Hello,

We sell small walking robots and arms as kits, only through our web shop, and want our own micro serial bus servo for them: one geared output that turns to an angle, or endlessly, on commands over a shared data wire. We would take 30,000 a year and can pay 13 euros each ex works.

At 6 V it must give 0.44 N m at stall and 0.147 N m in steady use (0.75 kg on a 20 mm horn), and turn at 660 degrees a second unloaded. Free play at the horn may be 2 degrees. It must know its angle at power-up, anywhere in the turn, in steps of 0.1 degree or finer. Supply is 4.8 to 7.4 V, and our hub gives each servo 1.5 A. The bus is half-duplex TTL at 1 Mbit/s, on a 150 mm lead with a three-way 5264 plug.

Our frames exist. The servo slides sideways into a bay 12.4 mm wide, between two ledges 23.6 mm apart and 5 mm thick. It rests on them and takes four M2 screws on 28 x 7 mm. The output is 6 mm from the middle of that pattern, toward the lead. Its 25-tooth spline, 4.95 mm over the tips, ends 11.4 mm above the ledges and takes an M2.5 horn screw. Keep it within 36 mm overall length, 22 mm below the ledges and 20 g.

It runs indoors on dusty floors, at 0 to 40 °C. Most returns are stripped gears, burnt motors and torn leads. So it must survive a blocked output, a 15 N pull on the lead, a 50 N thumb push when the horn goes on, and a 1 m drop in its mailing bag. Our returns desk should be able to change gears without soldering.

Your maker can mould plastic, rubber and metal powder, die-cast, stamp, mill, turn, grind, harden and plate, hob gears from module 0.3 up, and assemble boards. Motors, bearings, magnets, cables and fasteners come from the usual suppliers.

Regards

---

**What a 12.4 mm bay leaves for the gears**

The bay's width governs everything. I take a body 12 mm wide and 23 mm long, with 0.9 mm side walls at the gears. That leaves a room 10.2 mm wide, so no wheel can be much over 9.6 mm.

The output needs 0.44 N m and 110 rpm. The largest motor that fits upright is 10 mm across. I specify a coreless one, 10 x 12 mm, with 2.8 mN m at stall and about 24,000 rpm while it drags the gears. Speed asks for 24,000 / 110 = 218 to 1. Torque then asks for an efficiency of 0.44 / (0.0028 x 218) = 72 percent, which is reasonable for four greased spur stages, but has to be measured.

Four stages on five axes in a row would need three centre distances of 5.6 mm and one of 6.18 mm, which is 23 mm before any wheel radius is added. That fails. I fold the train instead. The first and third gears share a centre pin, and the second gear stands in line with the motor, above it. Motor to output is then only 11.78 mm. The stages are 9:47, 13:43, 9:47 and 12:29.

Module 0.3 throughout would suit the hobs, but a 47-tooth wheel would be 14.1 mm across its pitch circle. The first three stages are therefore module 0.2, and only the last is 0.3.

**Brass where it is enough, steel where it is not**

With the losses spread evenly, the tooth forces at stall are about 3, 10, 46 and 110 N. Divided by face width times module, that is 26, 27, 128 and 131 MPa. The first two wheels and the motor pinion can therefore be brass. They are parted off drawn pinion rod, which needs no tooth cutting and serves the price.

The remaining gears are case-hardening steel, 16MnCr5. By Hertz the last mesh sees about 1,900 MPa on its flanks, so soft steel would not last. The small ones are metal injection moulded, since they are finer than the hobs can cut or have no room for a hob to run out. The output gear is moulded as a blank and then hobbed.

The second wheel is a cup. Its rim hangs round a hood on the gear deck, under which the motor pinion works. The hood carries the second gear's lower bush, so the two axes stack without adding the rim's height.

**Bearings in a plastic case**

At stall the last mesh pushes the output shaft sideways with 101 / cos 20° = 108 N. The bearings' middles are 11.5 mm apart and the mesh is 8.8 mm above the lower one, so the upper takes 82 N. A 20 mm horn adds 22 N at the spline, which is another 29 N there. The worst sum at 6 V is about 112 N. A 5 x 8 x 2 ball bearing passes over the 4.95 mm spline and carries roughly 120 N at rest. It has little in hand. At 7.4 V a limit of 1.4 A, which the hub could feed, would let that sum reach about 125 N, so the controller stops at 1.25 A.

The lower bearing is 4 x 8 x 2. A thumb push goes down the shaft, through the magnet carrier's flange and into this bearing. The shaft slides in the upper one and has 0.15 mm of float under it, so closing the case loads no ball.

The centre pin's upper end takes about 105 N. Run directly in nylon it would press with 105 / (1.5 x 1.7) = 41 MPa while rubbing. A bronze bush 2.5 mm across brings that to 22 MPa on a surface that stands still. All four gear journals get such bushes.

**Three cases rather than two shells**

Two shells split down the middle would put half of every seat in each moulding. I stack three cases instead: gears above a deck in the middle case, motor and board below it. Each case's bearing seats are cored from one mould half, so the centre distances depend on one tool. Two dowels and close lips line up the top case with the middle one. Four 1.2 x 22 screws from below clamp all three, with 4.1 mm in the top case's pilots.

Milled aluminium would be stiffer and cooler. But the cases weigh about 3.7 g in PA6-GF30, and the same shape in aluminium would add 3.6 g and pass 20 g. Moulding also serves the price at 30,000 a year.

The motor's 4 mm nose sits in the deck with 0.02 mm of play, and that sets the first mesh. The pocket only keeps the can upright, and the can is glued in. Behind the motor the end wall would be about 0.5 mm thick, so I open a window 2.8 mm wide over most of that strip.

**Angle, board and lead**

A potentiometer has a dead band and cannot give an absolute angle all the way round. I put a 2.5 mm magnet, magnetised across, on the shaft's inner end over a 12-bit angle chip: 360 / 4096 = 0.088 degree. The motor's magnet is close by, so its can has a 0.9 mm side wall to carry the flux back.

The board lies beside the motor at the lower seam. Two pegs place it and pips on the bottom case hold it. It carries the controller, motor bridge, current shunt and bus buffer. The motor draws 1.25 A at stall on 6 V. The controller limits it to the same 1.25 A at higher voltage and drops a blocked output to a fifth of its effort within 2 s.

The three-wire lead leaves through a soft grommet caught in the seam, with a bead of glue over the solder joints. Two short wires go to the motor. No wire crosses a moving joint.

**Building it, and opening it again**

The middle case is filled from above: bushes, lower bearing with the magnet carrier, first gear slid under the hood, second gear, third gear with its pin, output gear, top case. Motor, board and lead are soldered together and run outside the case, then go in from below. The bottom case and screws follow.

For a gear change the four screws come out and the top lifts off. The output gear's stem pulls out of its D-shaped socket and the other gears follow. The motor stays glued in with its pinion, and the board stays on its pegs. The two side labels cross the seams, so they must be cut and replaced.

**Against the brief**

- Stall torque 0.44 N m: to be tested; it hangs on 72 percent efficiency with the full 6 V at the motor. What the bridge, shunt and lead take from that voltage must be worked out first, since it raises the efficiency needed.
- Steady 0.147 N m: to be tested. The current is about a third of stall, or 0.42² x 4.8 ohms = 0.85 W of heat in a plastic case.
- 660 degrees a second: 24,000 / 218 = 110 rpm by calculation; to be tested.
- Free play of 2 degrees: to be tested. I estimate 1.5, of which the last mesh alone gives 0.06 / 4.35 rad = 0.8. Less backlash there risks binding.
- Angle steps: met, 0.088 degree, absolute.
- 4.8 to 7.4 V and the 1 Mbit/s bus: to be tested on the first boards.
- 1.5 A: to be tested. The limit of 1.25 A plus 30 mA for the logic makes 1.28 A and stays below it, but rests on the controller's firmware.
- Lead and plug: met. The lead measures 97 mm from the end wall to its last bend and 53 mm from there to the three-way 5264 plug, 150 mm together.
- Bay: met, about 12.2 mm over the labels.
- Ledges: met, 23.0 mm between them; the grommet passes 5.7 mm under their undersides.
- Hole pattern, output position, spline, horn screw and 11.4 mm height: met.
- Length: met, 32 mm.
- Depth below the ledges: met, 19.7 mm, including screw heads that stand 0.4 mm proud.
- Mass: met by calculation, 17.8 g.
- 0 to 40 °C: to be tested.
- Dusty floors: to be tested. Stepped seams and a close hole round the spline protect the gears, but nothing is sealed and the motor window is open.
- Blocked output, lead pull, thumb push and drop: to be tested. When a running output is blocked, the rotor's momentum adds a jolt that my stall sums leave out; its load on the teeth and the upper bearing has to be calculated before release.
- Gear change without soldering: nothing has to be unsoldered for the four gears after the motor pinion, at the cost of two labels. The motor pinion can't be changed by itself without soldering: it changes only with the motor, which is soldered to the board. I therefore supply the returns desk with a spare middle case, ready fitted with bushes, lower bearing, magnet, motor, board and lead, and the desk moves the other gears into it; it costs far more than a gear, so for that pinion the need stays open until the buyer has agreed. That the stem leaves its socket before the carrier leaves its bearing is to be tested.
- 13 euros: not costed. Moulded cases and pinion-rod brass gears serve it, but prices for the motor, bearings, board, steel gears and assembly must be added up before release.

The weakest spot is the upper bearing. A stall on a horn shorter than about 16 mm takes it past its static rating, and a bearing 9 mm across would leave only 0.4 mm of plastic between it and the centre pin's bush. With a limit of 1.4 A even a 24 mm horn would only just pass at 7.4 V. The controller therefore holds the motor to 1.25 A, the stall current at 6 V, and the servo comes with a rule for the kits' instructions: no horn under 20 mm. Whether the kits can keep to it is still to be asked of the buyer. In a steady stall the bearing then sees at most 125 x 1.25 / 1.4 = 112 N at 7.4 V too, and only the extra torque above 6 V is lost. That is just 7 percent under a rough rating, so the bearing maker's figure and the accuracy of the current limit must still be checked.

design.py (build123d, millimetres) builds the pieces and their assembly, and ends with product, the parts list, where each made piece names the folder of its shop programs. Its other words: bodies: what moves as one, the first standing still; joins: how the copies of a body hold; joints: a tree, each at 0 in the pose drawn; flexible: thin and springy; couples: gears, screws, belts and cables; cables: drawn only; order: each copy with the way it comes from, and how far; show: about six seconds of the product at work; yearly: how many are made in a year; spec: the ratings, loads, sizes and flows of such a product; drives: what moves each axis; tools: tool points with their payload. Part 1 of 2:

FILE: design.py
"""Micro serial bus servo, 32 x 12 x 27.5: coreless motor, four spur stages, magnetic angle sensor, three-part case.

The cases are drawn in the servo's own frame: X across, Y along it toward the lead, Z up the output axis from the bottom face.
"""

import math
from collections import namedtuple

from build123d import *


# ---------------------------------------------------------------- case, outside
WIDTH = 12
LENGTH = 23
CORNER_R = 1.0
EDGE_R = 0.4
DRAFT = 0.5
LOWER_SEAM = 7.4
UPPER_SEAM = 18.5
TOP_FACE = 26.7
HEIGHT = 27.5
BOSS_D = 9
BOSS_EDGE_R = 0.3
OUTPUT_Y = 6
SPLINE_HOLE_D = 5.3
SPAN = 32
TAB_Z = 19.3
TAB_T = 1.8
TAB_R = 2
TAB_ROOT_R = 0.3
MOUNT_PITCH = (7, 28)
MOUNT_D = 2.4  # clearance for M2
SLOT_W = 2.1
SLOT_DEPTH = 3.5
MARK_Y = -2.7
MARK_D = 2.5
MARK_DEPTH = 0.15
DIMPLE_D = 0.9
WINDOW_W = 2.8  # the motor's can shows through the end wall
WINDOW_FROM = 2.8
WINDOW_TO = 13  # upper end
RELIEF = 2.6
RELIEF_DEPTH = 0.6
FOOT_R = 0.25
LABEL_SIZE = (7.7, 19.8)
LABEL_AT = (-5.4, 11.6)
LABEL_T = 0.1
LABEL_R = 0.6

# ---------------------------------------------------------------- case screws
SCREW_PITCH = (9.2, 20.2)
SCREW_D = 1.2
SCREW_LEAD = 0.4
SCREW_L = 22
HEAD_D = 2.2
HEAD_H = 1.0
HEAD_R = 0.6
CROSS = (1.3, 0.3, 0.55)  # recess: span, width, depth
CLEARANCE_D = 1.3
PILOT_D, PILOT_DEPTH = 1.0, 5
POST_R = 1.35

# ---------------------------------------------------------------- gear train
PRESSURE_ANGLE = 20
FINE, COARSE = 0.2, 0.3  # modules of stages 1 to 3, and of stage 4
Gear = namedtuple("Gear", "module teeth shift tip_d thinning")  # the thinning of two mates is their backlash
MOTOR_PINION, WHEEL_1 = Gear(FINE, 9, 0.5, 2.32, 0.01), Gear(FINE, 47, -0.5, 9.6, 0.04)
PINION_1, WHEEL_2 = Gear(FINE, 13, 0.5, 3.12, 0.005), Gear(FINE, 43, -0.5, 8.8, 0.035)
PINION_2, WHEEL_3 = Gear(FINE, 9, 0.5, 2.32, 0.005), Gear(FINE, 47, -0.5, 9.6, 0.025)
PINION_3, OUTPUT = Gear(COARSE, 12, 0.3, 4.38, 0.005), Gear(COARSE, 29, -0.2, 9.05, 0.055)
ROOT_R = 0.35  # modules
TOOTH_CHAMFER = 0.2  # on the pinions' ends that slide into mesh
CENTRE_Y = OUTPUT_Y - COARSE * ((PINION_3.teeth + OUTPUT.teeth) / 2 + PINION_3.shift + OUTPUT.shift)
MOTOR_Y = CENTRE_Y - FINE * (MOTOR_PINION.teeth + WHEEL_1.teeth) / 2  # stages 1 to 3 have one centre distance
WHEEL_1_Z, WHEEL_1_T = 15.65, 0.6
WHEEL_2_Z, WHEEL_2_T = 16.65, 1.9  # a cup: its rim hangs round the hood
WHEEL_2_RECESS_D, WHEEL_2_WEB = 6.2, 0.7
WHEEL_3_Z, WHEEL_3_T = 18.9, 1.8
OUTPUT_Z, OUTPUT_T = 21.0, 2.8
END_PLAY, FACE_PLAY = 0.1, 0.05  # over the top gear of each axis, and under each gear
MOTOR_PINION_Z, MOTOR_PINION_L = 14.9, 1.5
PINION_1_L = WHEEL_3_Z - FACE_PLAY - WHEEL_1_Z
PINION_2_Z = WHEEL_2_Z + WHEEL_2_T - WHEEL_2_WEB
PINION_2_L = OUTPUT_Z - END_PLAY - PINION_2_Z
GEAR_3_L = OUTPUT_Z + OUTPUT_T + END_PLAY - WHEEL_3_Z
WHEEL_1_BORE, WHEEL_2_BORE = 2.5, 2.0  # reamed, and pressed over the pinions' stub teeth
STUB_PRESS = 0.04
LEAD_IN, EDGE_BREAK = 0.3, 0.1

# ---------------------------------------------------------------- the gears' axles and bushes
TOP_BUSH = (1.5, 2.5, 2.0)  # bore, outside, length
DECK_BUSH = (*TOP_BUSH[:2], 1.5)
PINION_BUSH = (1.0, 2.0, 2.5)  # over the second pinion, where most of its load goes
HOOD_BUSH = (*PINION_BUSH[:2], 1.2)  # under it
PINION_FLANGE = (2.6, 0.25)
BUSH_PLAY = 0.01  # off the ground journals
BUSH_PRESS = 0.02
DECK_BUSH_Z = WHEEL_1_Z - FACE_PLAY  # each bush's face toward the gears
TOP_BUSH_Z = WHEEL_3_Z + GEAR_3_L + END_PLAY
HOOD_BUSH_Z = PINION_2_Z - FACE_PLAY
PINION_BUSH_Z = PINION_2_Z + PINION_2_L + END_PLAY
PINION_JOURNAL_D, PINION_JOURNAL_L = PINION_BUSH[0] - BUSH_PLAY, 1.2
CENTRE_PIN_D, CENTRE_PIN_L, CENTRE_PIN_Z = TOP_BUSH[0] - BUSH_PLAY, 11.5, 14.3  # it turns with the third gear, which stiffens it
PIN_CHAMFER = 0.2
BOND_PLAY = 0.05  # the third gear is bonded on the centre pin in a nest that centres its teeth
PIN_PLAY = 0.04  # the first gear on the centre pin

# ---------------------------------------------------------------- output shaft
SPLINE_TEETH, SPLINE_D, SPLINE_ROOT_D = 25, 4.95, 4.15  # 25T horn spline
SPLINE_LAND = 0.1  # at tips and roots
SPLINE_FROM = 27.2
SPLINE_TO = 30.7
HORN_THREAD = 2.5  # M2.5 horn screw
HORN_PITCH = 0.45
HORN_THREAD_L = 4.5
HORN_DRILL_L, DRILL_POINT = 5.8, 118
SHOULDER_D = 5.7
STEM_D = 2.4  # passes the wheels on the centre pin
STEM_ROOT = 0.25  # blend under the gear
STEM_END = 12.6  # stands on the floor of the carrier's socket
KEY_D, KEY_FLAT, KEY_L = 2.2, 0.75, 2.9  # the stem's D-shaped end; the flat's distance from the axis
KEY_TAPER = 0.15
UPPER_BEARING = (5, 8, 2)  # MR85: bore, outside, width
UPPER_BEARING_Z = 24.1
LOWER_BEARING = (4, 8, 2)  # MR84: bore, outside, width
LOWER_BEARING_Z = 12.6
UPPER_JOURNAL = UPPER_BEARING[0] - 0.006  # g5: slides in its bearing
SHAFT_FLOAT = 0.15  # under the upper bearing, so that closing the case loads no ball
RING_PRESS = 0.04  # outer rings in their seats
RING_T, RING_GAP, CAGE_DEPTH = 0.45, 0.04, 0.2  # a ring's radial thickness; the cage's gap and set-back

# ---------------------------------------------------------------- motor, sensor and board
MOTOR_D, MOTOR_L = 10, 12
MOTOR_FACE = 13.6
MOTOR_SHAFT_D = 0.8
MOTOR_KNURL = (0.86, 8)  # crest, ribs; a rolled knurl's grooves lie under the shaft's size
KNURL_PILOT = 0.35  # plain end that enters first
MOTOR_NOSE_D, MOTOR_NOSE_H = 4, 1
NOSE_PLAY, POCKET_PLAY = 0.02, 0.1  # the nose places the motor; the pocket only keeps it upright
MOTOR_TAG = (1.5, 2.6)  # solder tags at plus and minus X, from the motor's axis
MOTOR_TAG_SIZE = (0.9, 0.2, 0.6)
MOTOR_WALL, MOTOR_CAP, MOTOR_EDGE_R = 0.5, 1.3, 0.4
MOTOR_YOKE = 0.9  # the can's side wall: it carries the magnet's flux back, and keeps it from the angle chip
MOTOR_CORE = (5.6, 8.6)  # magnet: diameter, length
MOTOR_CUP = (7.6, 8.7, 0.7, 0.7)  # winding: diameter, length, wall, floor
MOTOR_PLAY = 0.04
MAGNET_D, MAGNET_T = 2.5, 1.5
MAGNET_Z = 9.9
CARRIER_FLANGE = (5, 0.7)  # rests on the lower bearing's inner ring
CARRIER_PRESS = 0.03  # in the bearing and on the stem's key
CARRIER_TOP = LOWER_BEARING_Z + LOWER_BEARING[2] + CARRIER_FLANGE[1]
BOARD_T = 0.8
BOARD_W = 9.9
BOARD_FROM, BOARD_TO = -1.9, 9.7
BOARD_RELIEF_R = 5.3  # round the motor
BOARD_NOTCH = (3.0, 8.6)  # inner corner of the notches round the screw posts
BOARD_CORNER_R = 0.5
LEDGE_Y = (-0.3, 7.1)  # ribs above and below the board
PEG_X, PEG_HOLE_D = 3.75, 1.0  # two pegs on those ribs place the angle chip
PEG_L, PEG_POST_D = 1.2, 1.7
LEAD_PAD_Y, LEAD_PAD_PITCH = 7.5, 1.4
MOTOR_PADS = ((1.15, 0.2), (2.45, 0.2))

# ---------------------------------------------------------------- case, inside
WALL = 0.9
INNER_R, FLOOR_R = 0.3, 0.2
ROOM = (10.2, 21.4)  # inside the walls
GEAR_GAP = 0.3  # tooth tips to the walls
LIP_T, LIP_H = 0.4, 0.6
UPPER_LIP_PLAY, LOWER_LIP_PLAY = 0.03, 0.1
SIDE_LIP_L = 13
END_LIP_L = 5.6
LOWER_LIP_Y, LOWER_LIP_L = 3.4, 7.6
DOWEL_AT = (4.65, -8.4)  # two dowels on the middle case enter the top case before the gears' axles do
DOWEL_D, DOWEL_L = 1.2, 2.8
CRUSH_RIB_W, RIB_PLAY, RIB_PRESS = 0.3, 0.1, 0.08  # dowels, pegs and the magnet's pocket have play, and four ribs that are crushed to size
SOCKET_Z, SOCKET_R = 18.9, 1.2  # their bosses begin above the second wheel
BAY_FROM, BAY_TO = -2, 10.55
BAY_POST_R = 1.4
DECK_T = 1.0
DECK = MOTOR_FACE + DECK_T
RIB_T = 0.8
BUSH_PROUD = 0.1  # the centre pin's bushes stand out of their bosses, as thrust faces
CENTRE_BOSS_D, PINION_BOSS_D = TOP_BUSH[1] + 2 * RIB_T, PINION_BUSH[1] + 2 * RIB_T
HOOD_R = 2.8
HOOD_ROOF = HOOD_BUSH_Z - HOOD_BUSH[2]  # its underside
HOOD_FRONT = 0.7  # how far the hood's wall reaches toward the first wheel
LOWER_SHOULDER_D = 6.8
LOWER_BLOCK_Y = 3.5
UPPER_SHOULDER_D = 7
UPPER_BLOCK_Y = 1.1
BACKSTOP = 0.2  # the bottom case's ledges stand this far off the board and the motor, so the seam always shuts
CRUSH_X, CRUSH_D, CRUSH = 4.7, 0.5, 0.04  # pips on those ledges are crushed against the board
LEDGE_W = 1.2
LEDGE_X = 4.4  # their inner ends
MOTOR_LEDGE = (4.55, 1.3)  # middle and length, from the motor's axis

# ---------------------------------------------------------------- lead
LEAD_Z = 6.8
WIRE_D = 1.1
MOTOR_WIRE_D = 0.6
GROMMET_FLANGE = (6.6, 3.6, 1.2)  # across, high, thick
GROMMET_NOSE = (5.0, 2.8, 1.7)
GROMMET_NOSE_TAPER = 7
GROMMET_NOTCH = (4.8, 2.4)  # in the end wall
NECK_SQUEEZE, LEAD_SQUEEZE = 0.3, 0.15  # neck over its notch, slot under the lead
GROMMET_COLLAR = (6.0, 3.4, 0.7)  # inside the wall
GROMMET_R, GROMMET_EDGE_R = 0.6, 0.3
PLUG_PITCH = 2.5  # 5264 housing, three ways
PLUG_W, PLUG_T, PLUG_L = 7.9, 3.9, 7.8
PLUG_BAND = (4.9, 3.4)  # thickness and length of the grip
PLUG_EARS = (9.7, 0.8)
PLUG_LOBE_R, PLUG_EDGE_R = 1.1, 0.3
PLUG_CELL = (1.9, 2.4, 7.0)
PLUG_MOUTH_D = 1.1
CONTACT_L, CRIMP_L = 5.5, 2
HEADER_PIN = (0.9, 3)  # diameter and depth of the mating pin
PLUG_AT = (21.3, 134)  # leaves 150 of lead between the end wall and the plug

SLOPE = math.tan(math.radians(DRAFT))
UP = (Align.CENTER, Align.CENTER, Align.MIN)
POCKET_R = (MOTOR_D + POCKET_PLAY) / 2 + SLOPE * (MOTOR_FACE - LOWER_SEAM)  # the motor's pocket at its mouth
GROMMET_Y = LENGTH / 2 - SLOPE * (UPPER_SEAM - LEAD_Z)  # the end wall's face at the lead
GROMMET_GROOVE = GROMMET_Y - BAY_TO
LEAD_SLOT = (3 * WIRE_D - LEAD_SQUEEZE, WIRE_D - LEAD_SQUEEZE)

# Seats as y, diameter, mouth, floor. Each case's seats are cored by pins in one mould half, set to 0.02 between centres
MIDDLE_SEATS = {
    "bearing": (OUTPUT_Y, LOWER_BEARING[1] - RING_PRESS, DECK, LOWER_BEARING_Z),
    "centre bush": (CENTRE_Y, DECK_BUSH[1] - BUSH_PRESS, DECK_BUSH_Z - BUSH_PROUD, DECK_BUSH_Z - DECK_BUSH[2]),
    "hood bush": (MOTOR_Y, HOOD_BUSH[1] - BUSH_PRESS, HOOD_BUSH_Z - PINION_FLANGE[1], HOOD_ROOF),
}
TOP_SEATS = {
    "bearing": (OUTPUT_Y, UPPER_BEARING[1] - RING_PRESS, UPPER_BEARING_Z, UPPER_BEARING_Z + UPPER_BEARING[2]),
    "centre bush": (CENTRE_Y, TOP_BUSH[1] - BUSH_PRESS, TOP_BUSH_Z + BUSH_PROUD, TOP_BUSH_Z + TOP_BUSH[2]),
    "pinion bush": (MOTOR_Y, PINION_BUSH[1] - BUSH_PRESS, PINION_BUSH_Z + PINION_FLANGE[1], TOP_FACE - WALL),
}


def level(z):
    return Plane.XY.offset(z)


def outline(z):
    """The case's outline at height z: it is widest at the upper seam, and draws in from there both ways."""
    draw = SLOPE * abs(z - UPPER_SEAM)
    with BuildSketch(level(z), mode=Mode.PRIVATE) as sketch:
        RectangleRounded(WIDTH - 2 * draw, LENGTH - 2 * draw, CORNER_R - draw)
    return sketch.sketch


def disc(x, y, z, radius):
    with BuildSketch(level(z), mode=Mode.PRIVATE) as sketch:
        with Locations((x, y)):
            Circle(radius)
    return sketch.sketch


def drafted(sketch, height, angle=DRAFT):
    """A level sketch raised, or with a negative height lowered, with its sides leaning in."""
    with BuildPart(mode=Mode.PRIVATE) as prism:
        extrude(sketch, amount=height, dir=(0, 0, 1))
        sides = [face for face in prism.faces() if abs(face.normal_at().Z) < 0.5]
        draft(sides, Plane(sketch.bounding_box().center(), z_dir=(0, 0, height)), angle)
    return prism.part


def cup(sketch, depth):
    """What a core takes out: drafted from its mouth, and rounded at its floor."""
    with BuildPart(mode=Mode.PRIVATE) as core:
        add(drafted(sketch, depth))
        fillet(core.edges().group_by(Axis.Z)[-1 if depth > 0 else 0], FLOOR_R)
    return core.part


def room(z, depth, width, start, end, post):
    """A hollow from its mouth at z, between y = start and end; a screw post stays in each corner of the case."""
    with BuildSketch(level(z), mode=Mode.PRIVATE) as plan:
        with Locations((0, start)):
            Rectangle(width, end - start, align=(Align.CENTER, Align.MIN))
        with GridLocations(SCREW_PITCH[0] + 2 * post, SCREW_PITCH[1] + 2 * post, 2, 2):
            RectangleRounded(4 * post, 4 * post, post, mode=Mode.SUBTRACT)
        fillet([v for v in plan.vertices() if math.isclose(abs(v.X), width / 2) or math.isclose(v.Y, start) or math.isclose(v.Y, end)], INNER_R)
    return cup(plan.sketch, depth)


def gear_room(depth):
    return room(UPPER_SEAM, depth, ROOM[0], -ROOM[1] / 2, ROOM[1] / 2, POST_R)


def board_bay(depth):
    return room(LOWER_SEAM, depth, 2 * POCKET_R, BAY_FROM, BAY_TO, BAY_POST_R)


def motor_pocket(depth):
    return cup(disc(0, MOTOR_Y, LOWER_SEAM, POCKET_R), depth)


def ledges(z, height):
    """Four ribs on the side walls: the board lies on those of the middle case, and those of the bottom case press it there."""
    with BuildPart(mode=Mode.PRIVATE) as ribs:
        for side in (-1, 1):
            for y in LEDGE_Y:
                with BuildSketch(level(z), mode=Mode.PRIVATE) as plan:
                    with Locations((side * (LEDGE_X + POCKET_R + END_PLAY) / 2, y)):
                        Rectangle(POCKET_R + END_PLAY - LEDGE_X, LEDGE_W)
                add(drafted(plan.sketch, height, -DRAFT))
    return ribs.part


def lips(z, ends, play=0.0):
    """The steps that line up a seam and shut it against dust, along the inner edge of the side walls and, with ends, of the end walls."""
    inner = ROOM[0] / 2 if ends else POCKET_R
    inward = LIP_T / 2 if play else 0
    with BuildSketch(level(z), mode=Mode.PRIVATE) as sketch:
        with Locations((0, 0 if ends else LOWER_LIP_Y)), GridLocations(2 * inner + LIP_T + play - inward, 0, 2, 1):
            Rectangle(LIP_T + play + inward, (SIDE_LIP_L if ends else LOWER_LIP_L) + 2 * play)
        if ends:
            with GridLocations(0, ROOM[1] + LIP_T + play - inward, 1, 2):
                Rectangle(END_LIP_L + 2 * play, LIP_T + play + inward)
    return sketch.sketch


def wall_openings():
    """The motor window and the grommet's notch; both cross the lower seam."""
    with BuildPart(mode=Mode.PRIVATE) as cut:
        with BuildSketch(Plane.XZ.offset(LENGTH / 2)):
            flare = WINDOW_W / 2
            Polygon(*[(side * (flare - SLOPE * abs(z - LOWER_SEAM)), z) for side in (1, -1) for z in (WINDOW_FROM, LOWER_SEAM, WINDOW_TO)[::side]], align=None)
        extrude(amount=-2 * WALL)
        with Locations((0, LENGTH / 2, LEAD_Z)):
            Box(GROMMET_NOTCH[0], 3 * WALL, GROMMET_NOTCH[1])
    return cut.part


def seat(y, diameter, mouth, floor, x=0.0):
    """A round seat with its lead-in, opening up or down."""
    inward, r = math.copysign(1, floor - mouth), diameter / 2
    with BuildPart(mode=Mode.PRIVATE) as hole:
        with BuildSketch(Plane.XZ.offset(-y)):
            Polygon((x, mouth), (x + r + LEAD_IN / 2, mouth), (x + r, mouth + inward * LEAD_IN), (x + r, floor), (x, floor), align=None)
        revolve(axis=Axis((x, y, 0), (0, 0, 1)))
    return hole.part


def peg(x, y, hole, root, tip):
    """A moulded pin for this hole, with crush ribs and a tapered tip, pointing up or down."""
    outward, r = math.copysign(1, tip - root), (hole + RIB_PRESS) / 2
    with BuildPart(mode=Mode.PRIVATE) as pin:
        with BuildSketch(Plane.XZ.offset(-y)):
            Polygon((x, root), (x + r, root), (x + r, tip - outward * (LEAD_IN + EDGE_BREAK)), (x + r - LEAD_IN + EDGE_BREAK, tip), (x, tip), align=None)
        revolve(axis=Axis((x, y, 0), (0, 0, 1)))
        with BuildSketch(level(root)), Locations((x, y)):
            Circle((hole - RIB_PLAY) / 2)
            with PolarLocations(0, 2, angular_range=180):
                Rectangle(2 * hole, CRUSH_RIB_W)
        extrude(amount=tip - root, mode=Mode.INTERSECT)
    return pin.part


def dowel_posts(z, height, radius):
    """The two screw posts at the motor's end, drawn out round the dowels."""
    reach = (ROOM[0] / 2 + LIP_T - DOWEL_AT[0], SCREW_PITCH[1] / 2 + DOWEL_AT[1])
    with BuildPart(mode=Mode.PRIVATE) as posts:
        for side in (-1, 1):
            with BuildSketch(level(z), mode=Mode.PRIVATE) as plan:
                with Locations((side * (DOWEL_AT[0] + (reach[0] - radius) / 2), DOWEL_AT[1] + (radius - reach[1]) / 2)):
                    Rectangle(reach[0] + radius, reach[1] + radius)
                fillet(plan.vertices().sort_by_distance((0, 0, 0))[0], radius)
            add(drafted(plan.sketch, height, -DRAFT))
    return posts.part


def screw_holes(start, end):
    with BuildPart(mode=Mode.PRIVATE) as holes:
        with Locations(level(start)), GridLocations(*SCREW_PITCH, 2, 2):
            Cylinder(CLEARANCE_D / 2, end - start, align=UP)
    return holes.part


def top_case_skin():
    """The top case before it is hollowed: body, tabs and output boss."""
    with BuildPart(mode=Mode.PRIVATE) as skin:
        extrude(outline(TAB_Z), amount=UPPER_SEAM - TAB_Z)
        add(drafted(outline(TAB_Z), TOP_FACE - TAB_Z))
        fillet(skin.edges().group_by(Axis.Z)[-1], EDGE_R)
        with BuildSketch(level(TAB_Z), mode=Mode.PRIVATE) as tabs:
            RectangleRounded(WIDTH - 2 * SLOPE * (TAB_Z - UPPER_SEAM), SPAN, TAB_R)
        add(drafted(tabs.sketch, TAB_T))
        with BuildSketch(level(TAB_Z)):
            with GridLocations(*MOUNT_PITCH, 2, 2):
                Circle(MOUNT_D / 2)
            with GridLocations(0, SPAN, 1, 2):
                SlotOverall(2 * SLOT_DEPTH, SLOT_W, rotation=90)
        extrude(amount=TAB_T, mode=Mode.SUBTRACT)
        wall = LENGTH / 2 - SLOPE * (TAB_Z + TAB_T + TAB_ROOT_R - UPPER_SEAM)
        with BuildSketch(Plane.YZ):  # blends at the tabs' roots
            for side in (-1, 1):
                with Locations((side * (wall + TAB_ROOT_R / 2), TAB_Z + TAB_T + TAB_ROOT_R / 2)):
                    Rectangle(TAB_ROOT_R, TAB_ROOT_R)
                with Locations((side * (wall + TAB_ROOT_R), TAB_Z + TAB_T + TAB_ROOT_R)):
                    Circle(TAB_ROOT_R, mode=Mode.SUBTRACT)
        extrude(amount=WIDTH / 2 - CORNER_R, both=True)
        with Locations((0, OUTPUT_Y, TOP_FACE)):
            Cylinder(BOSS_D / 2, HEIGHT - TOP_FACE, align=UP)
        fillet(skin.edges().group_by(Axis.Z)[-1], BOSS_EDGE_R)
        for k, d in enumerate((MARK_D, DIMPLE_D), 1):
            with Locations((0, MARK_Y, TOP_FACE - k * MARK_DEPTH)):
                Cone(d / 2 - MARK_DEPTH, d / 2, MARK_DEPTH, align=UP, mode=Mode.SUBTRACT)
    return skin.part


def make_top_case():
    ceiling, pinion_boss = TOP_FACE - WALL, TOP_SEATS["pinion bush"][2]
    with BuildPart() as case:
        add(top_case_skin())
        add(gear_room(ceiling - UPPER_SEAM), mode=Mode.SUBTRACT)
        add(drafted(disc(0, OUTPUT_Y, UPPER_BEARING_Z, OUTPUT.tip_d / 2 + GEAR_GAP), UPPER_SEAM - UPPER_BEARING_Z, -DRAFT), mode=Mode.SUBTRACT)  # the end wall is hollowed for the output gear
        extrude(lips(UPPER_SEAM, True, UPPER_LIP_PLAY), amount=LIP_H + END_PLAY, mode=Mode.SUBTRACT)
        with BuildSketch(level(UPPER_BEARING_Z)):  # bearing block, centre bush's boss and ribs
            with Locations((0, UPPER_BLOCK_Y)):
                Rectangle(ROOM[0], ROOM[1] / 2 - UPPER_BLOCK_Y, align=(Align.CENTER, Align.MIN))
            with Locations((0, CENTRE_Y)):
                Circle(CENTRE_BOSS_D / 2)
            Rectangle(RIB_T, ROOM[1])
            with Locations((0, MOTOR_Y)):
                Rectangle(ROOM[0], RIB_T)
        extrude(amount=ceiling - UPPER_BEARING_Z)
        add(drafted(disc(0, MOTOR_Y, pinion_boss, PINION_BOSS_D / 2), ceiling - pinion_boss, -DRAFT))  # boss for the second gear's bush
        add(dowel_posts(SOCKET_Z, ceiling - SOCKET_Z, SOCKET_R))
        for side in (-1, 1):
            add(seat(DOWEL_AT[1], DOWEL_D, SOCKET_Z, UPPER_SEAM + DOWEL_L + LEAD_IN, side * DOWEL_AT[0]), mode=Mode.SUBTRACT)
            extrude(disc(side * DOWEL_AT[0], DOWEL_AT[1], UPPER_SEAM, (DOWEL_D + LEAD_IN) / 2), amount=SOCKET_Z - UPPER_SEAM, mode=Mode.SUBTRACT)
        for sizes in TOP_SEATS.values():
            add(seat(*sizes), mode=Mode.SUBTRACT)
        with Locations((0, OUTPUT_Y, UPPER_BEARING_Z)):
            Cylinder(UPPER_SHOULDER_D / 2, UPPER_BEARING[2] + 3 * END_PLAY, align=UP, mode=Mode.SUBTRACT)
            Cylinder(SPLINE_HOLE_D / 2, HEIGHT - UPPER_BEARING_Z, align=UP, mode=Mode.SUBTRACT)
        for place in GridLocations(*SCREW_PITCH, 2, 2).local_locations:
            add(seat(place.position.Y, PILOT_D, UPPER_SEAM, UPPER_SEAM + PILOT_DEPTH, place.position.X), mode=Mode.SUBTRACT)
    return case.part


def hood_plan():
    """The hood over the motor pinion: a wall toward the end of the case, and a roof that is no wider in front than the pilot bore whose core forms it."""
    with BuildSketch(level(DECK), mode=Mode.PRIVATE) as sketch:
        with Locations((0, MOTOR_Y)):
            Circle(HOOD_R)
        with Locations((0, MOTOR_Y + HOOD_FRONT)):
            Rectangle(2 * HOOD_R, HOOD_R, align=(Align.CENTER, Align.MIN), mode=Mode.SUBTRACT)
        with Locations((0, MOTOR_Y)):
            Circle(MOTOR_NOSE_D / 2 - EDGE_BREAK)
    return sketch.sketch


def motor_pilot():
    """The bore for the motor's nose; it rises through the deck to the hood's roof, as the motor pinion's room."""
    return seat(MOTOR_Y, MOTOR_NOSE_D + NOSE_PLAY, MOTOR_FACE, HOOD_ROOF)


def make_middle_case():
    board_top, block_z = LOWER_SEAM + BOARD_T, LOWER_BEARING_Z - RIB_T
    with BuildPart() as case:
        add(drafted(outline(UPPER_SEAM), LOWER_SEAM - UPPER_SEAM))
        add(gear_room(DECK - UPPER_SEAM), mode=Mode.SUBTRACT)
        add(board_bay(MOTOR_FACE - LOWER_SEAM), mode=Mode.SUBTRACT)
        add(ledges(board_top, MOTOR_FACE - board_top))
        for y in LEDGE_Y:  # the board's pegs
            add(drafted(disc(PEG_X, y, board_top, PEG_POST_D / 2), MOTOR_FACE - board_top, -DRAFT))
            add(peg(PEG_X, y, PEG_HOLE_D, board_top, board_top - PEG_L))
        with BuildSketch(level(block_z)):  # block round the lower bearing, and a rib from it under the centre bush to the motor's pocket
            with Locations((0, OUTPUT_Y)):
                Circle(LOWER_BEARING[1] / 2 + RIB_T)
            with Locations((0, LOWER_BLOCK_Y)):
                Rectangle(2 * POCKET_R, BAY_TO - LOWER_BLOCK_Y, align=(Align.CENTER, Align.MIN))
            with Locations((0, MOTOR_Y)):
                Rectangle(2 * RIB_T, OUTPUT_Y - MOTOR_Y, align=(Align.CENTER, Align.MIN))
        extrude(amount=MOTOR_FACE - block_z)
        add(motor_pocket(MOTOR_FACE - LOWER_SEAM), mode=Mode.SUBTRACT)
        extrude(lips(UPPER_SEAM, True), amount=LIP_H)
        chamfer([edge for edge in case.edges().group_by(Axis.Z)[-1] if abs(edge.center().X) > (ROOM[0] + 1.5 * LIP_T) / 2 or abs(edge.center().Y) > (ROOM[1] + 1.5 * LIP_T) / 2], LIP_T / 2)
        extrude(lips(LOWER_SEAM, False), amount=-LIP_H)
        add(dowel_posts(UPPER_SEAM, DECK - UPPER_SEAM, DOWEL_D / 2 + EDGE_BREAK / 2))
        for side in (-1, 1):
            add(peg(side * DOWEL_AT[0], DOWEL_AT[1], DOWEL_D, UPPER_SEAM, UPPER_SEAM + DOWEL_L))
        with BuildSketch(level(DECK)):  # centre bush's boss, cut back where the bearing passes
            with Locations((0, CENTRE_Y)):
                Circle(CENTRE_BOSS_D / 2)
            with Locations((0, OUTPUT_Y)):
                Circle(LOWER_BEARING[1] / 2 + LEAD_IN / 2, mode=Mode.SUBTRACT)
        extrude(amount=MIDDLE_SEATS["centre bush"][2] - DECK)
        add(drafted(hood_plan(), MIDDLE_SEATS["hood bush"][2] - DECK))
        add(motor_pilot(), mode=Mode.SUBTRACT)
        for sizes in MIDDLE_SEATS.values():
            add(seat(*sizes), mode=Mode.SUBTRACT)
        with Locations((0, OUTPUT_Y, block_z)):
            Cylinder(LOWER_SHOULDER_D / 2, RIB_T, align=UP, mode=Mode.SUBTRACT)
        add(screw_holes(LOWER_SEAM, UPPER_SEAM), mode=Mode.SUBTRACT)
        add(wall_openings(), mode=Mode.SUBTRACT)
    return case.part


def bottom_case_skin():
    """The bottom case before it is hollowed, with the reliefs for the screw heads."""
    with BuildPart(mode=Mode.PRIVATE) as skin:
        add(drafted(outline(LOWER_SEAM), -LOWER_SEAM))
        fillet(skin.edges().group_by(Axis.Z)[0], FOOT_R)
        with BuildSketch():
            with GridLocations(WIDTH, LENGTH, 2, 2):
                RectangleRounded(2 * RELIEF, 2 * RELIEF, CORNER_R)
        extrude(amount=RELIEF_DEPTH, mode=Mode.SUBTRACT)
    return skin.part


def make_bottom_case():
    motor_end = MOTOR_FACE - MOTOR_L
    with BuildPart() as case:
        add(bottom_case_skin())
        add(board_bay(WALL - LOWER_SEAM), mode=Mode.SUBTRACT)
        add(ledges(LOWER_SEAM - BACKSTOP, WALL - LOWER_SEAM + BACKSTOP))
        add(motor_pocket(WALL - LOWER_SEAM), mode=Mode.SUBTRACT)
        extrude(lips(LOWER_SEAM, False, LOWER_LIP_PLAY), amount=-LIP_H - END_PLAY, mode=Mode.SUBTRACT)
        with Locations(*[(side * CRUSH_X, y, LOWER_SEAM - BACKSTOP) for side in (-1, 1) for y in LEDGE_Y]):
            Cone(CRUSH_D / 2, CRUSH_D / 4, BACKSTOP + CRUSH, align=UP)
        with BuildSketch(level(WALL)):  # ledges under the motor's rim
            with Locations((0, MOTOR_Y)), PolarLocations(MOTOR_LEDGE[0], 3, 180, 180, endpoint=True):
                Rectangle(MOTOR_LEDGE[1], RIB_T)
        extrude(amount=motor_end - BACKSTOP - WALL)
        add(screw_holes(RELIEF_DEPTH, LOWER_SEAM), mode=Mode.SUBTRACT)
        add(wall_openings(), mode=Mode.SUBTRACT)
    return case.part


def gear_profile(gear, z=0.0):
    """Involute teeth with rounded roots, and one tooth on +X."""
    module, teeth, shift, tip = gear.module, gear.teeth, gear.shift, gear.tip_d / 2
    angle = math.radians(PRESSURE_ANGLE)
    pitch, round_r = module * teeth / 2, module * ROOT_R
    base, root = pitch * math.cos(angle), pitch + module * (shift - 1.25)
    radial = base > root + 1.25 * round_r  # small gears have radial flanks under the base circle
    foot = max(base, root + round_r)
    involute = lambda a: math.tan(a) - a
    thickness = module * (math.pi / 2 + 2 * shift * math.tan(angle)) - gear.thinning
    half = lambda r: thickness / (2 * pitch) + involute(angle) - involute(math.acos(min(1, base / r)))
    at = lambda r, a: (r * math.cos(a), r * math.sin(a))
    flank = [(r, half(r)) for r in (foot + (tip - foot) * share for share in (0, 0.1, 0.3, 0.65, 1))]
    bulge = round_r * (1 - math.sqrt(0.5))
    fillet_points = [(root, half(foot) + round_r / root), (root + bulge, half(foot) + bulge / root), (root + round_r if radial else foot, half(foot))]
    step = 2 * math.pi / teeth
    edges = []
    for middle in (k * step for k in range(teeth)):
        for side in (-1, 1):
            low, high = ([at(r, middle + side * a) for r, a in points] for points in (fillet_points, flank))
            edges += [Edge.make_three_point_arc(*points) for points in (low, high[:3], high[2:])]
            if radial:
                edges.append(Edge.make_line(low[-1], high[0]))
        edges += [Edge.make_three_point_arc(at(tip, middle - half(tip)), at(tip, middle), high[-1]),
                  Edge.make_three_point_arc(low[0], at(root, middle + step / 2), at(root, middle + step - fillet_points[0][1]))]
    return Face(Wire(edges)).moved(Location((0, 0, z)))


def pinion(gear, z, length, wheel_bore=0.0, stub_l=0.0):
    """A pinion's teeth from z up, chamfered at the top; under a wheel they are cut back to stubs, which bite into its bore."""
    tip_r, top = gear.tip_d / 2, z + length
    with BuildPart(mode=Mode.PRIVATE) as teeth:
        extrude(gear_profile(gear, z), amount=length, dir=(0, 0, 1))
        with BuildSketch(Plane.XZ):
            Polygon((tip_r - TOOTH_CHAMFER, top), (tip_r + TOOTH_CHAMFER, top - 2 * TOOTH_CHAMFER), (tip_r + TOOTH_CHAMFER, top), align=None)
            if stub_l:
                stub_r = (wheel_bore + STUB_PRESS) / 2
                Polygon((stub_r - EDGE_BREAK / 2, z), (2 * tip_r, z), (2 * tip_r, z + stub_l), (stub_r, z + stub_l), (stub_r, z + EDGE_BREAK), align=None)
        revolve(axis=Axis.Z, mode=Mode.SUBTRACT)
    return teeth.part


def gear_bore(diameter, length, lead_in=EDGE_BREAK):
    """A through bore with a chamfer at each end."""
    r = diameter / 2
    with BuildPart(mode=Mode.PRIVATE) as bore:
        with BuildSketch(Plane.XZ):
            Polygon((0, 0), (r + lead_in, 0), (r, lead_in), (r, length - lead_in), (r + lead_in, length), (0, length), align=None)
        revolve(axis=Axis.Z)
    return bore.part


def make_motor_pinion():
    with BuildPart() as gear:
        add(pinion(MOTOR_PINION, 0, MOTOR_PINION_L))
        with Locations(Rot(180, 0, 0)):
            CounterSinkHole(MOTOR_SHAFT_D / 2, MOTOR_SHAFT_D / 2 + EDGE_BREAK, MOTOR_PINION_L, 90)
    return gear.part


def make_first_wheel():
    with BuildPart() as gear:
        extrude(gear_profile(WHEEL_1), amount=WHEEL_1_T, dir=(0, 0, 1))
        with Locations((0, 0, WHEEL_1_T)):
            CounterSinkHole(WHEEL_1_BORE / 2, WHEEL_1_BORE / 2 + EDGE_BREAK, WHEEL_1_T, 90)
    return gear.part


def make_first_pinion():
    with BuildPart() as gear:
        add(pinion(PINION_1, 0, PINION_1_L, WHEEL_1_BORE, WHEEL_1_T))
        add(gear_bore(CENTRE_PIN_D + PIN_PLAY, PINION_1_L), mode=Mode.SUBTRACT)
    return gear.part


def make_second_wheel():
    with BuildPart() as gear:
        extrude(gear_profile(WHEEL_2), amount=WHEEL_2_T, dir=(0, 0, 1))
        Cylinder(WHEEL_2_RECESS_D / 2, WHEEL_2_T - WHEEL_2_WEB, align=UP, mode=Mode.SUBTRACT)
        with Locations((0, 0, WHEEL_2_T)):
            CounterSinkHole(WHEEL_2_BORE / 2, WHEEL_2_BORE / 2 + EDGE_BREAK, WHEEL_2_T, 90)
    return gear.part


def second_pinion_body(stock=0.0):
    """The pinion is solid with its axle; stock is what the journals have for grinding."""
    with BuildPart(mode=Mode.PRIVATE) as gear:
        with Locations((0, 0, -PINION_JOURNAL_L)):
            Cylinder(PINION_JOURNAL_D / 2 + stock, PINION_2_L + 2 * PINION_JOURNAL_L, align=UP)
        chamfer(gear.edges().filter_by(GeomType.CIRCLE), PIN_CHAMFER + stock)
        add(pinion(PINION_2, 0, PINION_2_L, WHEEL_2_BORE, WHEEL_2_WEB))
    return gear.part


def make_second_pinion():
    with BuildPart() as gear:
        add(second_pinion_body())
    return gear.part


def make_third_gear():
    """Wheel and pinion in one piece, since it carries the last two stages' load."""
    with BuildPart() as gear:
        extrude(gear_profile(WHEEL_3), amount=WHEEL_3_T, dir=(0, 0, 1))
        add(pinion(PINION_3, WHEEL_3_T, GEAR_3_L - WHEEL_3_T), rotation=(0, 0, 180 / PINION_3.teeth))
        add(gear_bore(CENTRE_PIN_D + BOND_PLAY, GEAR_3_L, PIN_CHAMFER), mode=Mode.SUBTRACT)
    return gear.part


def serration():
    """The horn spline's section: straight flanks, one tooth on +X."""
    step = 2 * math.pi / SPLINE_TEETH
    corners = [(d / 2, (k + share) * step + side * SPLINE_LAND / d) for k in range(SPLINE_TEETH) for d, share in ((SPLINE_D, 0), (SPLINE_ROOT_D, 0.5)) for side in (-1, 1)]
    with BuildSketch(level(SPLINE_FROM), mode=Mode.PRIVATE) as section:
        Polygon(*[(r * math.cos(a), r * math.sin(a)) for r, a in corners], align=None)
    return section.sketch


def output_blank(stock=0.0):
    """Shaft, spline and the gear's plain disc; stock is what the journal and the key have for grinding. Heights are the servo's."""
    journal_r, key_r, key_top, shoulder = UPPER_JOURNAL / 2 + stock, KEY_D / 2 + stock, STEM_END + KEY_L, UPPER_BEARING_Z - SHAFT_FLOAT
    spline_r, stem_r, gear_r = SPLINE_D / 2, STEM_D / 2, OUTPUT.tip_d / 2
    with BuildPart(mode=Mode.PRIVATE) as gear:
        with BuildSketch(Plane.XZ):
            Polygon((0, STEM_END), (key_r - KEY_TAPER, STEM_END), (key_r, STEM_END + LEAD_IN), (key_r, key_top), (stem_r - SLOPE * (OUTPUT_Z - key_top), key_top + LEAD_IN),
                    (stem_r, OUTPUT_Z - STEM_ROOT), (stem_r + STEM_ROOT / 2, OUTPUT_Z), (gear_r, OUTPUT_Z), (gear_r, OUTPUT_Z + OUTPUT_T), (SHOULDER_D / 2, OUTPUT_Z + OUTPUT_T),
                    (SHOULDER_D / 2, shoulder), (journal_r, shoulder), (journal_r, SPLINE_FROM - LEAD_IN), (spline_r + stock, SPLINE_FROM), (0, SPLINE_FROM), align=None)
        revolve(axis=Axis.Z)
        with BuildSketch(Plane.XZ):  # the key's flat runs out in a slope
            Polygon((KEY_FLAT, STEM_END), (STEM_D, STEM_END), (STEM_D, key_top + STEM_D - KEY_FLAT), (KEY_FLAT, key_top), align=None)
        extrude(amount=STEM_D, both=True, mode=Mode.SUBTRACT)
        extrude(serration(), amount=SPLINE_TO - SPLINE_FROM)
        with BuildSketch(Plane.XZ):  # lead-in for the horn
            Polygon((spline_r - LEAD_IN, SPLINE_TO), (spline_r + LEAD_IN, SPLINE_TO - LEAD_IN - EDGE_BREAK), (spline_r + LEAD_IN, SPLINE_TO), align=None)
        revolve(axis=Axis.Z, mode=Mode.SUBTRACT)
    return gear.part


def make_output_gear():
    core_r = (HORN_THREAD - HORN_PITCH) / 2
    with BuildPart() as gear:
        add(output_blank())
        with BuildSketch(level(OUTPUT_Z)):  # the gaps between the teeth
            Circle(OUTPUT.tip_d)
            add(gear_profile(OUTPUT), mode=Mode.SUBTRACT)
        extrude(amount=OUTPUT_T, mode=Mode.SUBTRACT)
        with BuildSketch(Plane.XZ):  # tapped hole with its drill point
            Polygon((0, SPLINE_TO), (0, SPLINE_TO - HORN_DRILL_L - core_r * math.tan(math.radians(90 - DRILL_POINT / 2))), (core_r, SPLINE_TO - HORN_DRILL_L), (core_r, SPLINE_TO - HORN_THREAD_L),
                    (HORN_THREAD / 2, SPLINE_TO - HORN_THREAD_L), (HORN_THREAD / 2, SPLINE_TO - EDGE_BREAK), (HORN_THREAD / 2 + EDGE_BREAK, SPLINE_TO), align=None)
        revolve(axis=Axis.Z, mode=Mode.SUBTRACT)
    return gear.part


def make_magnet_carrier():
    """It stays in the lower bearing with the magnet. The output gear's key is a tight push fit in its socket, and pulls out for a change of gears. Heights are the servo's."""
    seat_r, flange_z, socket_r = (LOWER_BEARING[0] + CARRIER_PRESS) / 2, CARRIER_TOP - CARRIER_FLANGE[1], (KEY_D - CARRIER_PRESS) / 2
    nose_r, pocket_r = seat_r - CARRIER_PRESS, (MAGNET_D + RIB_PLAY) / 2
    with BuildPart() as carrier:
        with BuildSketch(Plane.XZ):
            Polygon((0, MAGNET_Z + MAGNET_T), (pocket_r, MAGNET_Z + MAGNET_T), (pocket_r, MAGNET_Z + LEAD_IN), (pocket_r + EDGE_BREAK / 2, MAGNET_Z), (nose_r - EDGE_BREAK, MAGNET_Z),
                    (nose_r, MAGNET_Z + LEAD_IN), (nose_r, LOWER_BEARING_Z - LEAD_IN), (seat_r, LOWER_BEARING_Z), (seat_r, flange_z), (CARRIER_FLANGE[0] / 2, flange_z),
                    (CARRIER_FLANGE[0] / 2, CARRIER_TOP), (0, CARRIER_TOP), align=None)
        revolve(axis=Axis.Z)
        with BuildSketch(level(MAGNET_Z + LEAD_IN)), PolarLocations((MAGNET_D - RIB_PRESS + CRUSH_RIB_W) / 2, 4):
            Circle(CRUSH_RIB_W / 2)
        extrude(amount=MAGNET_T - LEAD_IN)
        with BuildSketch(level(STEM_END)):
            Circle(socket_r)
            with Locations((KEY_FLAT - CARRIER_PRESS / 2, 0)):
                Rectangle(KEY_D, KEY_D, align=(Align.MIN, Align.CENTER), mode=Mode.SUBTRACT)
        extrude(amount=CARRIER_TOP - STEM_END, mode=Mode.SUBTRACT)
        chamfer(carrier.faces().sort_by(Axis.Z)[-1].inner_wires()[0].edges(), LEAD_IN)
    return carrier.part


def make_control_board():
    with BuildPart() as board:
        with BuildSketch() as plan:
            with Locations((0, BOARD_FROM)):
                Rectangle(BOARD_W, BOARD_TO - BOARD_FROM, align=(Align.CENTER, Align.MIN))
            with Locations((0, MOTOR_Y)):
                Circle(BOARD_RELIEF_R, mode=Mode.SUBTRACT)
            with Locations(*[(side * (BOARD_NOTCH[0] + BOARD_W / 4), BOARD_NOTCH[1] + BOARD_W / 4) for side in (-1, 1)]):
                RectangleRounded(BOARD_W / 2, BOARD_W / 2, BOARD_CORNER_R, mode=Mode.SUBTRACT)
            fillet([v for v in plan.vertices() if math.isclose(abs(v.X), BOARD_W / 2)], BOARD_CORNER_R)
            with Locations(*[(PEG_X, y) for y in LEDGE_Y]):
                Circle(PEG_HOLE_D / 2, mode=Mode.SUBTRACT)
        extrude(amount=BOARD_T)
    return board.part


def make_grommet():
    """Z runs out along the lead from the end wall's face."""
    with BuildPart() as grommet:
        with BuildSketch():
            RectangleRounded(*GROMMET_FLANGE[:2], GROMMET_R)
        extrude(amount=GROMMET_FLANGE[2])
        fillet(grommet.edges().group_by(Axis.Z)[-1], GROMMET_EDGE_R)
        with BuildSketch(level(GROMMET_FLANGE[2])):
            RectangleRounded(*GROMMET_NOSE[:2], GROMMET_R)
        extrude(amount=GROMMET_NOSE[2], taper=GROMMET_NOSE_TAPER)
        fillet(grommet.edges().group_by(Axis.Z)[-1], GROMMET_EDGE_R)
        with BuildSketch():
            Rectangle(*(size + NECK_SQUEEZE for size in GROMMET_NOTCH))
        extrude(amount=-GROMMET_GROOVE)
        with BuildSketch(level(-GROMMET_GROOVE)):
            RectangleRounded(*GROMMET_COLLAR[:2], GROMMET_R)
        extrude(amount=-GROMMET_COLLAR[2])
        with BuildSketch():
            SlotOverall(*LEAD_SLOT)
        extrude(amount=GROMMET_FLANGE[2] + GROMMET_NOSE[2], both=True, mode=Mode.SUBTRACT)
    return grommet.part


def make_label():
    with BuildPart() as label:
        with BuildSketch():
            RectangleRounded(*LABEL_SIZE, LABEL_R)
        extrude(amount=LABEL_T)
    return label.part


# ---------------------------------------------------------------- bought parts
def make_motor_can():
    """Can, end cap, tags and the fixed magnet core; the front face lies on z = 0."""
    with BuildPart() as can:
        with Locations((0, 0, -MOTOR_L)):
            Cylinder(MOTOR_D / 2, MOTOR_L, align=UP)
        fillet(can.edges().group_by(Axis.Z)[-1], MOTOR_EDGE_R)
        Cylinder(MOTOR_NOSE_D / 2, MOTOR_NOSE_H, align=UP)
        chamfer(can.edges().group_by(Axis.Z)[-1], EDGE_BREAK)
        with Locations(*[(side * MOTOR_TAG[0], MOTOR_TAG[1], -MOTOR_L - MOTOR_TAG_SIZE[2]) for side in (-1, 1)]):
            Box(*MOTOR_TAG_SIZE, align=UP)
        with Locations((0, 0, MOTOR_CAP - MOTOR_L)):
            Cylinder(MOTOR_D / 2 - MOTOR_YOKE, MOTOR_L - MOTOR_CAP - MOTOR_WALL, align=UP, mode=Mode.SUBTRACT)
        with Locations((0, 0, -MOTOR_CORE[1])):
            Cylinder(MOTOR_CORE[0] / 2, MOTOR_CORE[1], align=UP)
        with Locations((0, 0, MOTOR_NOSE_H)):
            Hole((MOTOR_SHAFT_D + MOTOR_PLAY) / 2, MOTOR_NOSE_H + MOTOR_L - MOTOR_WALL)
    return can.part

def make_motor_rotor():
    """Shaft, commutator and the self-supporting copper cup that turns round the magnet."""
    cup_r, cup_z = MOTOR_CUP[0] / 2, -MOTOR_CORE[1] - MOTOR_CUP[3] - 3 * END_PLAY
    with BuildPart() as rotor:
        with Locations((0, 0, cup_z)):
            Cylinder(cup_r, MOTOR_CUP[1], align=UP)
        with Locations((0, 0, cup_z + MOTOR_CUP[3])):
            Cylinder(cup_r - MOTOR_CUP[2], MOTOR_CUP[1], align=UP, mode=Mode.SUBTRACT)
        with Locations((0, 0, MOTOR_CAP - MOTOR_L + END_PLAY)):
            Cylinder(MOTOR_SHAFT_D, cup_z + MOTOR_L - MOTOR_CAP, align=UP)
        with Locations((0, 0, MOTOR_WALL - MOTOR_L + END_PLAY)):
            Cylinder(MOTOR_SHAFT_D / 2, MOTOR_L - MOTOR_WALL - END_PLAY + MOTOR_PINION_Z + MOTOR_PINION_L - MOTOR_FACE, align=UP)
        chamfer(rotor.edges().group_by(Axis.Z)[-1], EDGE_BREAK)
        with BuildSketch(level(MOTOR_PINION_Z - MOTOR_FACE)):  # straight knurl
            crest, ribs = MOTOR_KNURL
            with PolarLocations(0.42 * crest, ribs):
                Circle(0.09 * crest)
            Circle(crest / 2, mode=Mode.INTERSECT)
        extrude(amount=MOTOR_PINION_L - KNURL_PILOT)
    return rotor.part


def inner_ring(bore, outside, width):
    with BuildPart() as ring:
        Cylinder(bore / 2 + RING_T, width, align=UP)
        Cylinder(bore / 2, width, align=UP, mode=Mode.SUBTRACT)
        chamfer(ring.edges().filter_by(GeomType.CIRCLE).group_by(SortBy.RADIUS)[0], EDGE_BREAK)
    return ring.part


def outer_ring(bore, outside, width):
    with BuildPart() as ring:
        Cylinder(outside / 2, width, align=UP)
        chamfer(ring.edges().filter_by(GeomType.CIRCLE), EDGE_BREAK)
        Cylinder(bore / 2 + RING_T + RING_GAP, width, align=UP, mode=Mode.SUBTRACT)
        with Locations((0, 0, 0), (0, 0, width)):
            Cylinder(outside / 2 - RING_T, 2 * CAGE_DEPTH, mode=Mode.SUBTRACT)
    return ring.part


def make_upper_inner_ring():
    return inner_ring(*UPPER_BEARING)


def make_upper_outer_ring():
    return outer_ring(*UPPER_BEARING)


def make_lower_inner_ring():
    return inner_ring(*LOWER_BEARING)


def make_lower_outer_ring():
    return outer_ring(*LOWER_BEARING)


def bush(bore, outside, length, flange=None):
    """Its face toward the gear lies on z = 0."""
    with BuildPart() as sleeve:
        Cylinder(outside / 2, length, align=UP)
        chamfer(sleeve.edges().group_by(Axis.Z)[-1], EDGE_BREAK)
        if flange:
            Cylinder(flange[0] / 2, flange[1], align=UP)
        with Locations(Rot(180, 0, 0)):
            CounterSinkHole(bore / 2, bore / 2 + EDGE_BREAK, length, 90)
    return sleeve.part


def make_top_bush():
    return bush(*TOP_BUSH)


def make_deck_bush():
    return bush(*DECK_BUSH)


def make_hood_bush():
    return bush(*HOOD_BUSH, PINION_FLANGE)


def make_pinion_bush():
    return bush(*PINION_BUSH, PINION_FLANGE)


def chamfered_rod(d, length, edge):
    with BuildPart() as rod:
        Cylinder(d / 2, length, align=UP)
        chamfer(rod.edges().filter_by(GeomType.CIRCLE), edge)
    return rod.part


def make_centre_pin():
    return chamfered_rod(CENTRE_PIN_D, CENTRE_PIN_L, PIN_CHAMFER)


def make_magnet():
    return chamfered_rod(MAGNET_D, MAGNET_T, EDGE_BREAK)


def make_case_screw():
    with BuildPart() as screw:
        Cylinder(HEAD_D / 2, HEAD_H, align=UP)
        fillet(screw.edges().group_by(Axis.Z)[-1], HEAD_R)
        with Locations((0, 0, -SCREW_L)):
            Cylinder(SCREW_D / 2, SCREW_L, align=UP)
        chamfer(screw.edges().group_by(Axis.Z)[0], 2 * EDGE_BREAK)
        with BuildSketch(level(HEAD_H)), PolarLocations(0, 2, angular_range=180):
            Rectangle(*CROSS[:2])
        extrude(amount=-CROSS[2], mode=Mode.SUBTRACT)
    return screw.part


def make_plug_housing():
    """The wires enter at z = 0; the housing lies on its flat back, y = 0, and its lobes key it."""
    with BuildPart() as plug:
        with BuildSketch():
            with GridLocations(PLUG_PITCH, 0, 3, 1):
                RectangleRounded(PLUG_W - 2 * PLUG_PITCH, PLUG_T, PLUG_LOBE_R, align=(Align.CENTER, Align.MIN))
            Rectangle(PLUG_W, PLUG_T / 2, align=(Align.CENTER, Align.MIN))
        extrude(amount=-PLUG_L)
        with BuildSketch():
            RectangleRounded(PLUG_W, PLUG_BAND[0], PLUG_EDGE_R, align=(Align.CENTER, Align.MIN))
        extrude(amount=-PLUG_BAND[1])
        with BuildSketch():
            RectangleRounded(PLUG_EARS[0], PLUG_T, PLUG_EDGE_R, align=(Align.CENTER, Align.MIN))
        extrude(amount=-PLUG_EARS[1])
        with Locations((0, PLUG_T / 2)), GridLocations(PLUG_PITCH, 0, 3, 1):
            Box(*PLUG_CELL, align=(Align.CENTER, Align.CENTER, Align.MAX), mode=Mode.SUBTRACT)
            Hole(PLUG_MOUTH_D / 2, PLUG_L)
    return plug.part


def make_plug_contact():
    with BuildPart() as contact:
        Box(*PLUG_CELL[:2], CONTACT_L, align=UP)
        Cylinder(HEADER_PIN[0] / 2, HEADER_PIN[1], align=UP, mode=Mode.SUBTRACT)
        with Locations((0, 0, CONTACT_L)):
            Hole(WIRE_D / 2, CRIMP_L)
    return contact.part


REAR_EDGE = LENGTH / 2 - SLOPE * (UPPER_SEAM - FOOT_R)
LEAN = math.atan2(SPAN / 2 - REAR_EDGE, TAB_Z - FOOT_R + EDGE_BREAK / 2)
SERVO = Pos(0, 0, SPAN / 2 * math.cos(LEAN) - TAB_Z * math.sin(LEAN)) * Rot(90 - math.degrees(LEAN), 0, 0)
PLUG = Pos(*PLUG_AT, 0) * Rot(90, 0, 0)


def on_axis(y, z, turn=0.0):
    return SERVO * Pos(0, y, z) * Rot(0, 0, turn)


def label_place(side):
    return SERVO * Pos(side * WIDTH / 2, LABEL_AT[0], UPPER_SEAM) * Rot(0, side * DRAFT, 0) * Pos(0, 0, LABEL_AT[1] - UPPER_SEAM) * Rot(0, side * 90, 0) * Rot(0, 0, 90)


def point(x, y, z, frame=SERVO):
    return list((frame * Pos(x, y, z)).position)


def way(x, y, z, frame=SERVO):
    return list(((frame * Pos(x, y, z)).position - frame.position).normalized())


if __name__ == "__main__":
    screw, label, contact = make_case_screw(), make_label(), make_plug_contact()
    assembly = Compound(children=[
        SERVO * make_middle_case(),  # Middle case-1
        SERVO * make_top_case(),  # Top case-1
        SERVO * make_bottom_case(),  # Bottom case-1
        *[SERVO * Pos(0, 0, RELIEF_DEPTH) * place * Rot(180, 0, 0) * screw for place in GridLocations(*SCREW_PITCH, 2, 2)],  # Case screw
        on_axis(MOTOR_Y, MOTOR_FACE) * make_motor_can(),  # Motor can-1
        on_axis(MOTOR_Y, MOTOR_FACE) * make_motor_rotor(),  # Motor rotor-1
        on_axis(MOTOR_Y, MOTOR_PINION_Z, 90) * make_motor_pinion(),  # Motor pinion-1
        on_axis(CENTRE_Y, CENTRE_PIN_Z) * make_centre_pin(),  # Centre pin-1
        on_axis(CENTRE_Y, DECK_BUSH_Z) * Rot(180, 0, 0) * make_deck_bush(),  # Deck bush-1
        on_axis(CENTRE_Y, TOP_BUSH_Z) * make_top_bush(),  # Top bush-1
        on_axis(MOTOR_Y, HOOD_BUSH_Z) * Rot(180, 0, 0) * make_hood_bush(),  # Hood bush-1
        on_axis(MOTOR_Y, PINION_BUSH_Z) * make_pinion_bush(),  # Pinion bush-1
        on_axis(CENTRE_Y, WHEEL_1_Z, 180 / WHEEL_1.teeth - 90) * make_first_wheel(),  # First wheel-1
        on_axis(CENTRE_Y, WHEEL_1_Z, -90) * make_first_pinion(),  # First pinion-1
        on_axis(MOTOR_Y, WHEEL_2_Z, 180 / WHEEL_2.teeth + 90) * make_second_wheel(),  # Second wheel-1
        on_axis(MOTOR_Y, PINION_2_Z, 90) * make_second_pinion(),  # Second pinion-1
        on_axis(CENTRE_Y, WHEEL_3_Z, 90) * make_third_gear(),  # Third gear-1
        on_axis(OUTPUT_Y, 0, -90) * make_output_gear(),  # Output gear-1
        on_axis(OUTPUT_Y, UPPER_BEARING_Z) * make_upper_inner_ring(),  # Upper inner ring-1
        on_axis(OUTPUT_Y, UPPER_BEARING_Z) * make_upper_outer_ring(),  # Upper outer ring-1
        on_axis(OUTPUT_Y, LOWER_BEARING_Z) * make_lower_inner_ring(),  # Lower inner ring-1
        on_axis(OUTPUT_Y, LOWER_BEARING_Z) * make_lower_outer_ring(),  # Lower outer ring-1
        on_axis(OUTPUT_Y, 0, -90) * make_magnet_carrier(),  # Magnet carrier-1
        on_axis(OUTPUT_Y, MAGNET_Z) * make_magnet(),  # Magnet-1
        on_axis(0, LOWER_SEAM) * make_control_board(),  # Control board-1
        on_axis(GROMMET_Y, LEAD_Z) * Rot(-90, 0, 0) * make_grommet(),  # Grommet-1
        *[label_place(side) * label for side in (-1, 1)],  # Label
        PLUG * make_plug_housing(),  # Plug housing-1
        *[PLUG * Pos(k * PLUG_PITCH, PLUG_T / 2, -PLUG_CELL[2]) * contact for k in (-1, 0, 1)],  # Plug contact
    ])

AXIS = way(0, 0, 1)
BELOW = way(0, 0, -1)
MOTOR = "coreless motor 10 x 12, N35SH core in a 0.9 steel can, pilot 4, knurled shaft 0.8, 6 V, 24800 rpm, stall 2.8 mN m at 1.25 A"
UPPER = "ball bearing MR85, open, 5 x 8 x 2, clearance MC3"
LOWER = "ball bearing MR84, open, 4 x 8 x 2, clearance MC4"
GEAR_STEEL = "case-hardening steel 16MnCr5"
CONNECTOR = "5264 plug, 3 ways, 2.5 pitch, 3 A, with crimp contacts"

# The lead's middle line from the grommet to the plug: place, heading, and the way across from the ground wire to the data wire.
LEAD_PATH = [
    ((0, GROMMET_Y + 3.2, LEAD_Z), (0, 1, 0), (1, 0, 0)),
    ((2.0, 21.6, 3.3), (0.3, 0.7, -0.7), (1, -0.2, 0.2)),
    ((6.0, 24.9, -12), (0.2, 0.05, -1), (0.9, -0.5, 0.15)),
    ((11, 24.3, -45), (0.14, -0.04, -1), (0.9, -0.4, 0.14)),
    ((16.6, 22.4, -80), (0.15, -0.08, -1), (1, -0.2, 0.15)),
]


def lead_wire(k):
    """Wire k of -1, 0, 1: ground, supply, data."""
    pad = [["case", point(k * pitch, y, LEAD_Z), way(0, 1, 0)] for pitch, y in ((LEAD_PAD_PITCH, LEAD_PAD_Y), (WIRE_D, BAY_TO - GROMMET_COLLAR[2]))]
    run = [["case", point(*(Vector(at) + Vector(across).normalized() * k * WIRE_D)), way(*heading)] for at, heading, across in LEAD_PATH]
    fan = [["case", point(k * PLUG_PITCH, PLUG_T / 2, z, PLUG), way(0, 0, -1, PLUG)] for z in (1, -3)]
    return {"d": WIRE_D, "finish": "white plastic" if k == 1 else "black plastic", "through": [*pad, *run, *fan]}


def motor_wire(side):
    low, (x, y) = MOTOR_FACE - MOTOR_L - MOTOR_TAG_SIZE[2] + MOTOR_WIRE_D / 2, MOTOR_PADS[side > 0]
    return {"d": MOTOR_WIRE_D, "finish": "red plastic" if side > 0 else "blue plastic", "through": [
        ["case", point(side * MOTOR_TAG[0], MOTOR_Y + MOTOR_TAG[1] + 0.1, low), way(0, 1, 0)],
        ["case", point(side * MOTOR_TAG[0], MOTOR_Y + MOTOR_D / 2, low), way(0, 1, 0)],
        ["case", point((3 * side * MOTOR_TAG[0] + x) / 4, y + 1.2, low + 2.2), way(x - side * MOTOR_TAG[0], 0, 5)],
        ["case", point(x, y, LOWER_SEAM), way(0, -0.25, 1)]]}


def compound(name):
    return {"group": f"{name} gear", "steps": [{"put": [f"{name.capitalize()} wheel-1"]}, {"put": [f"{name.capitalize()} pinion-1"], "from": AXIS, "travel": 4}]}


product = {
    "name": "Micro serial bus servo",
    "yearly": 30000,
    "pieces": {
        "Top case": {"folder": "top_case", "material": "PA6-GF30", "finish": "black plastic"},
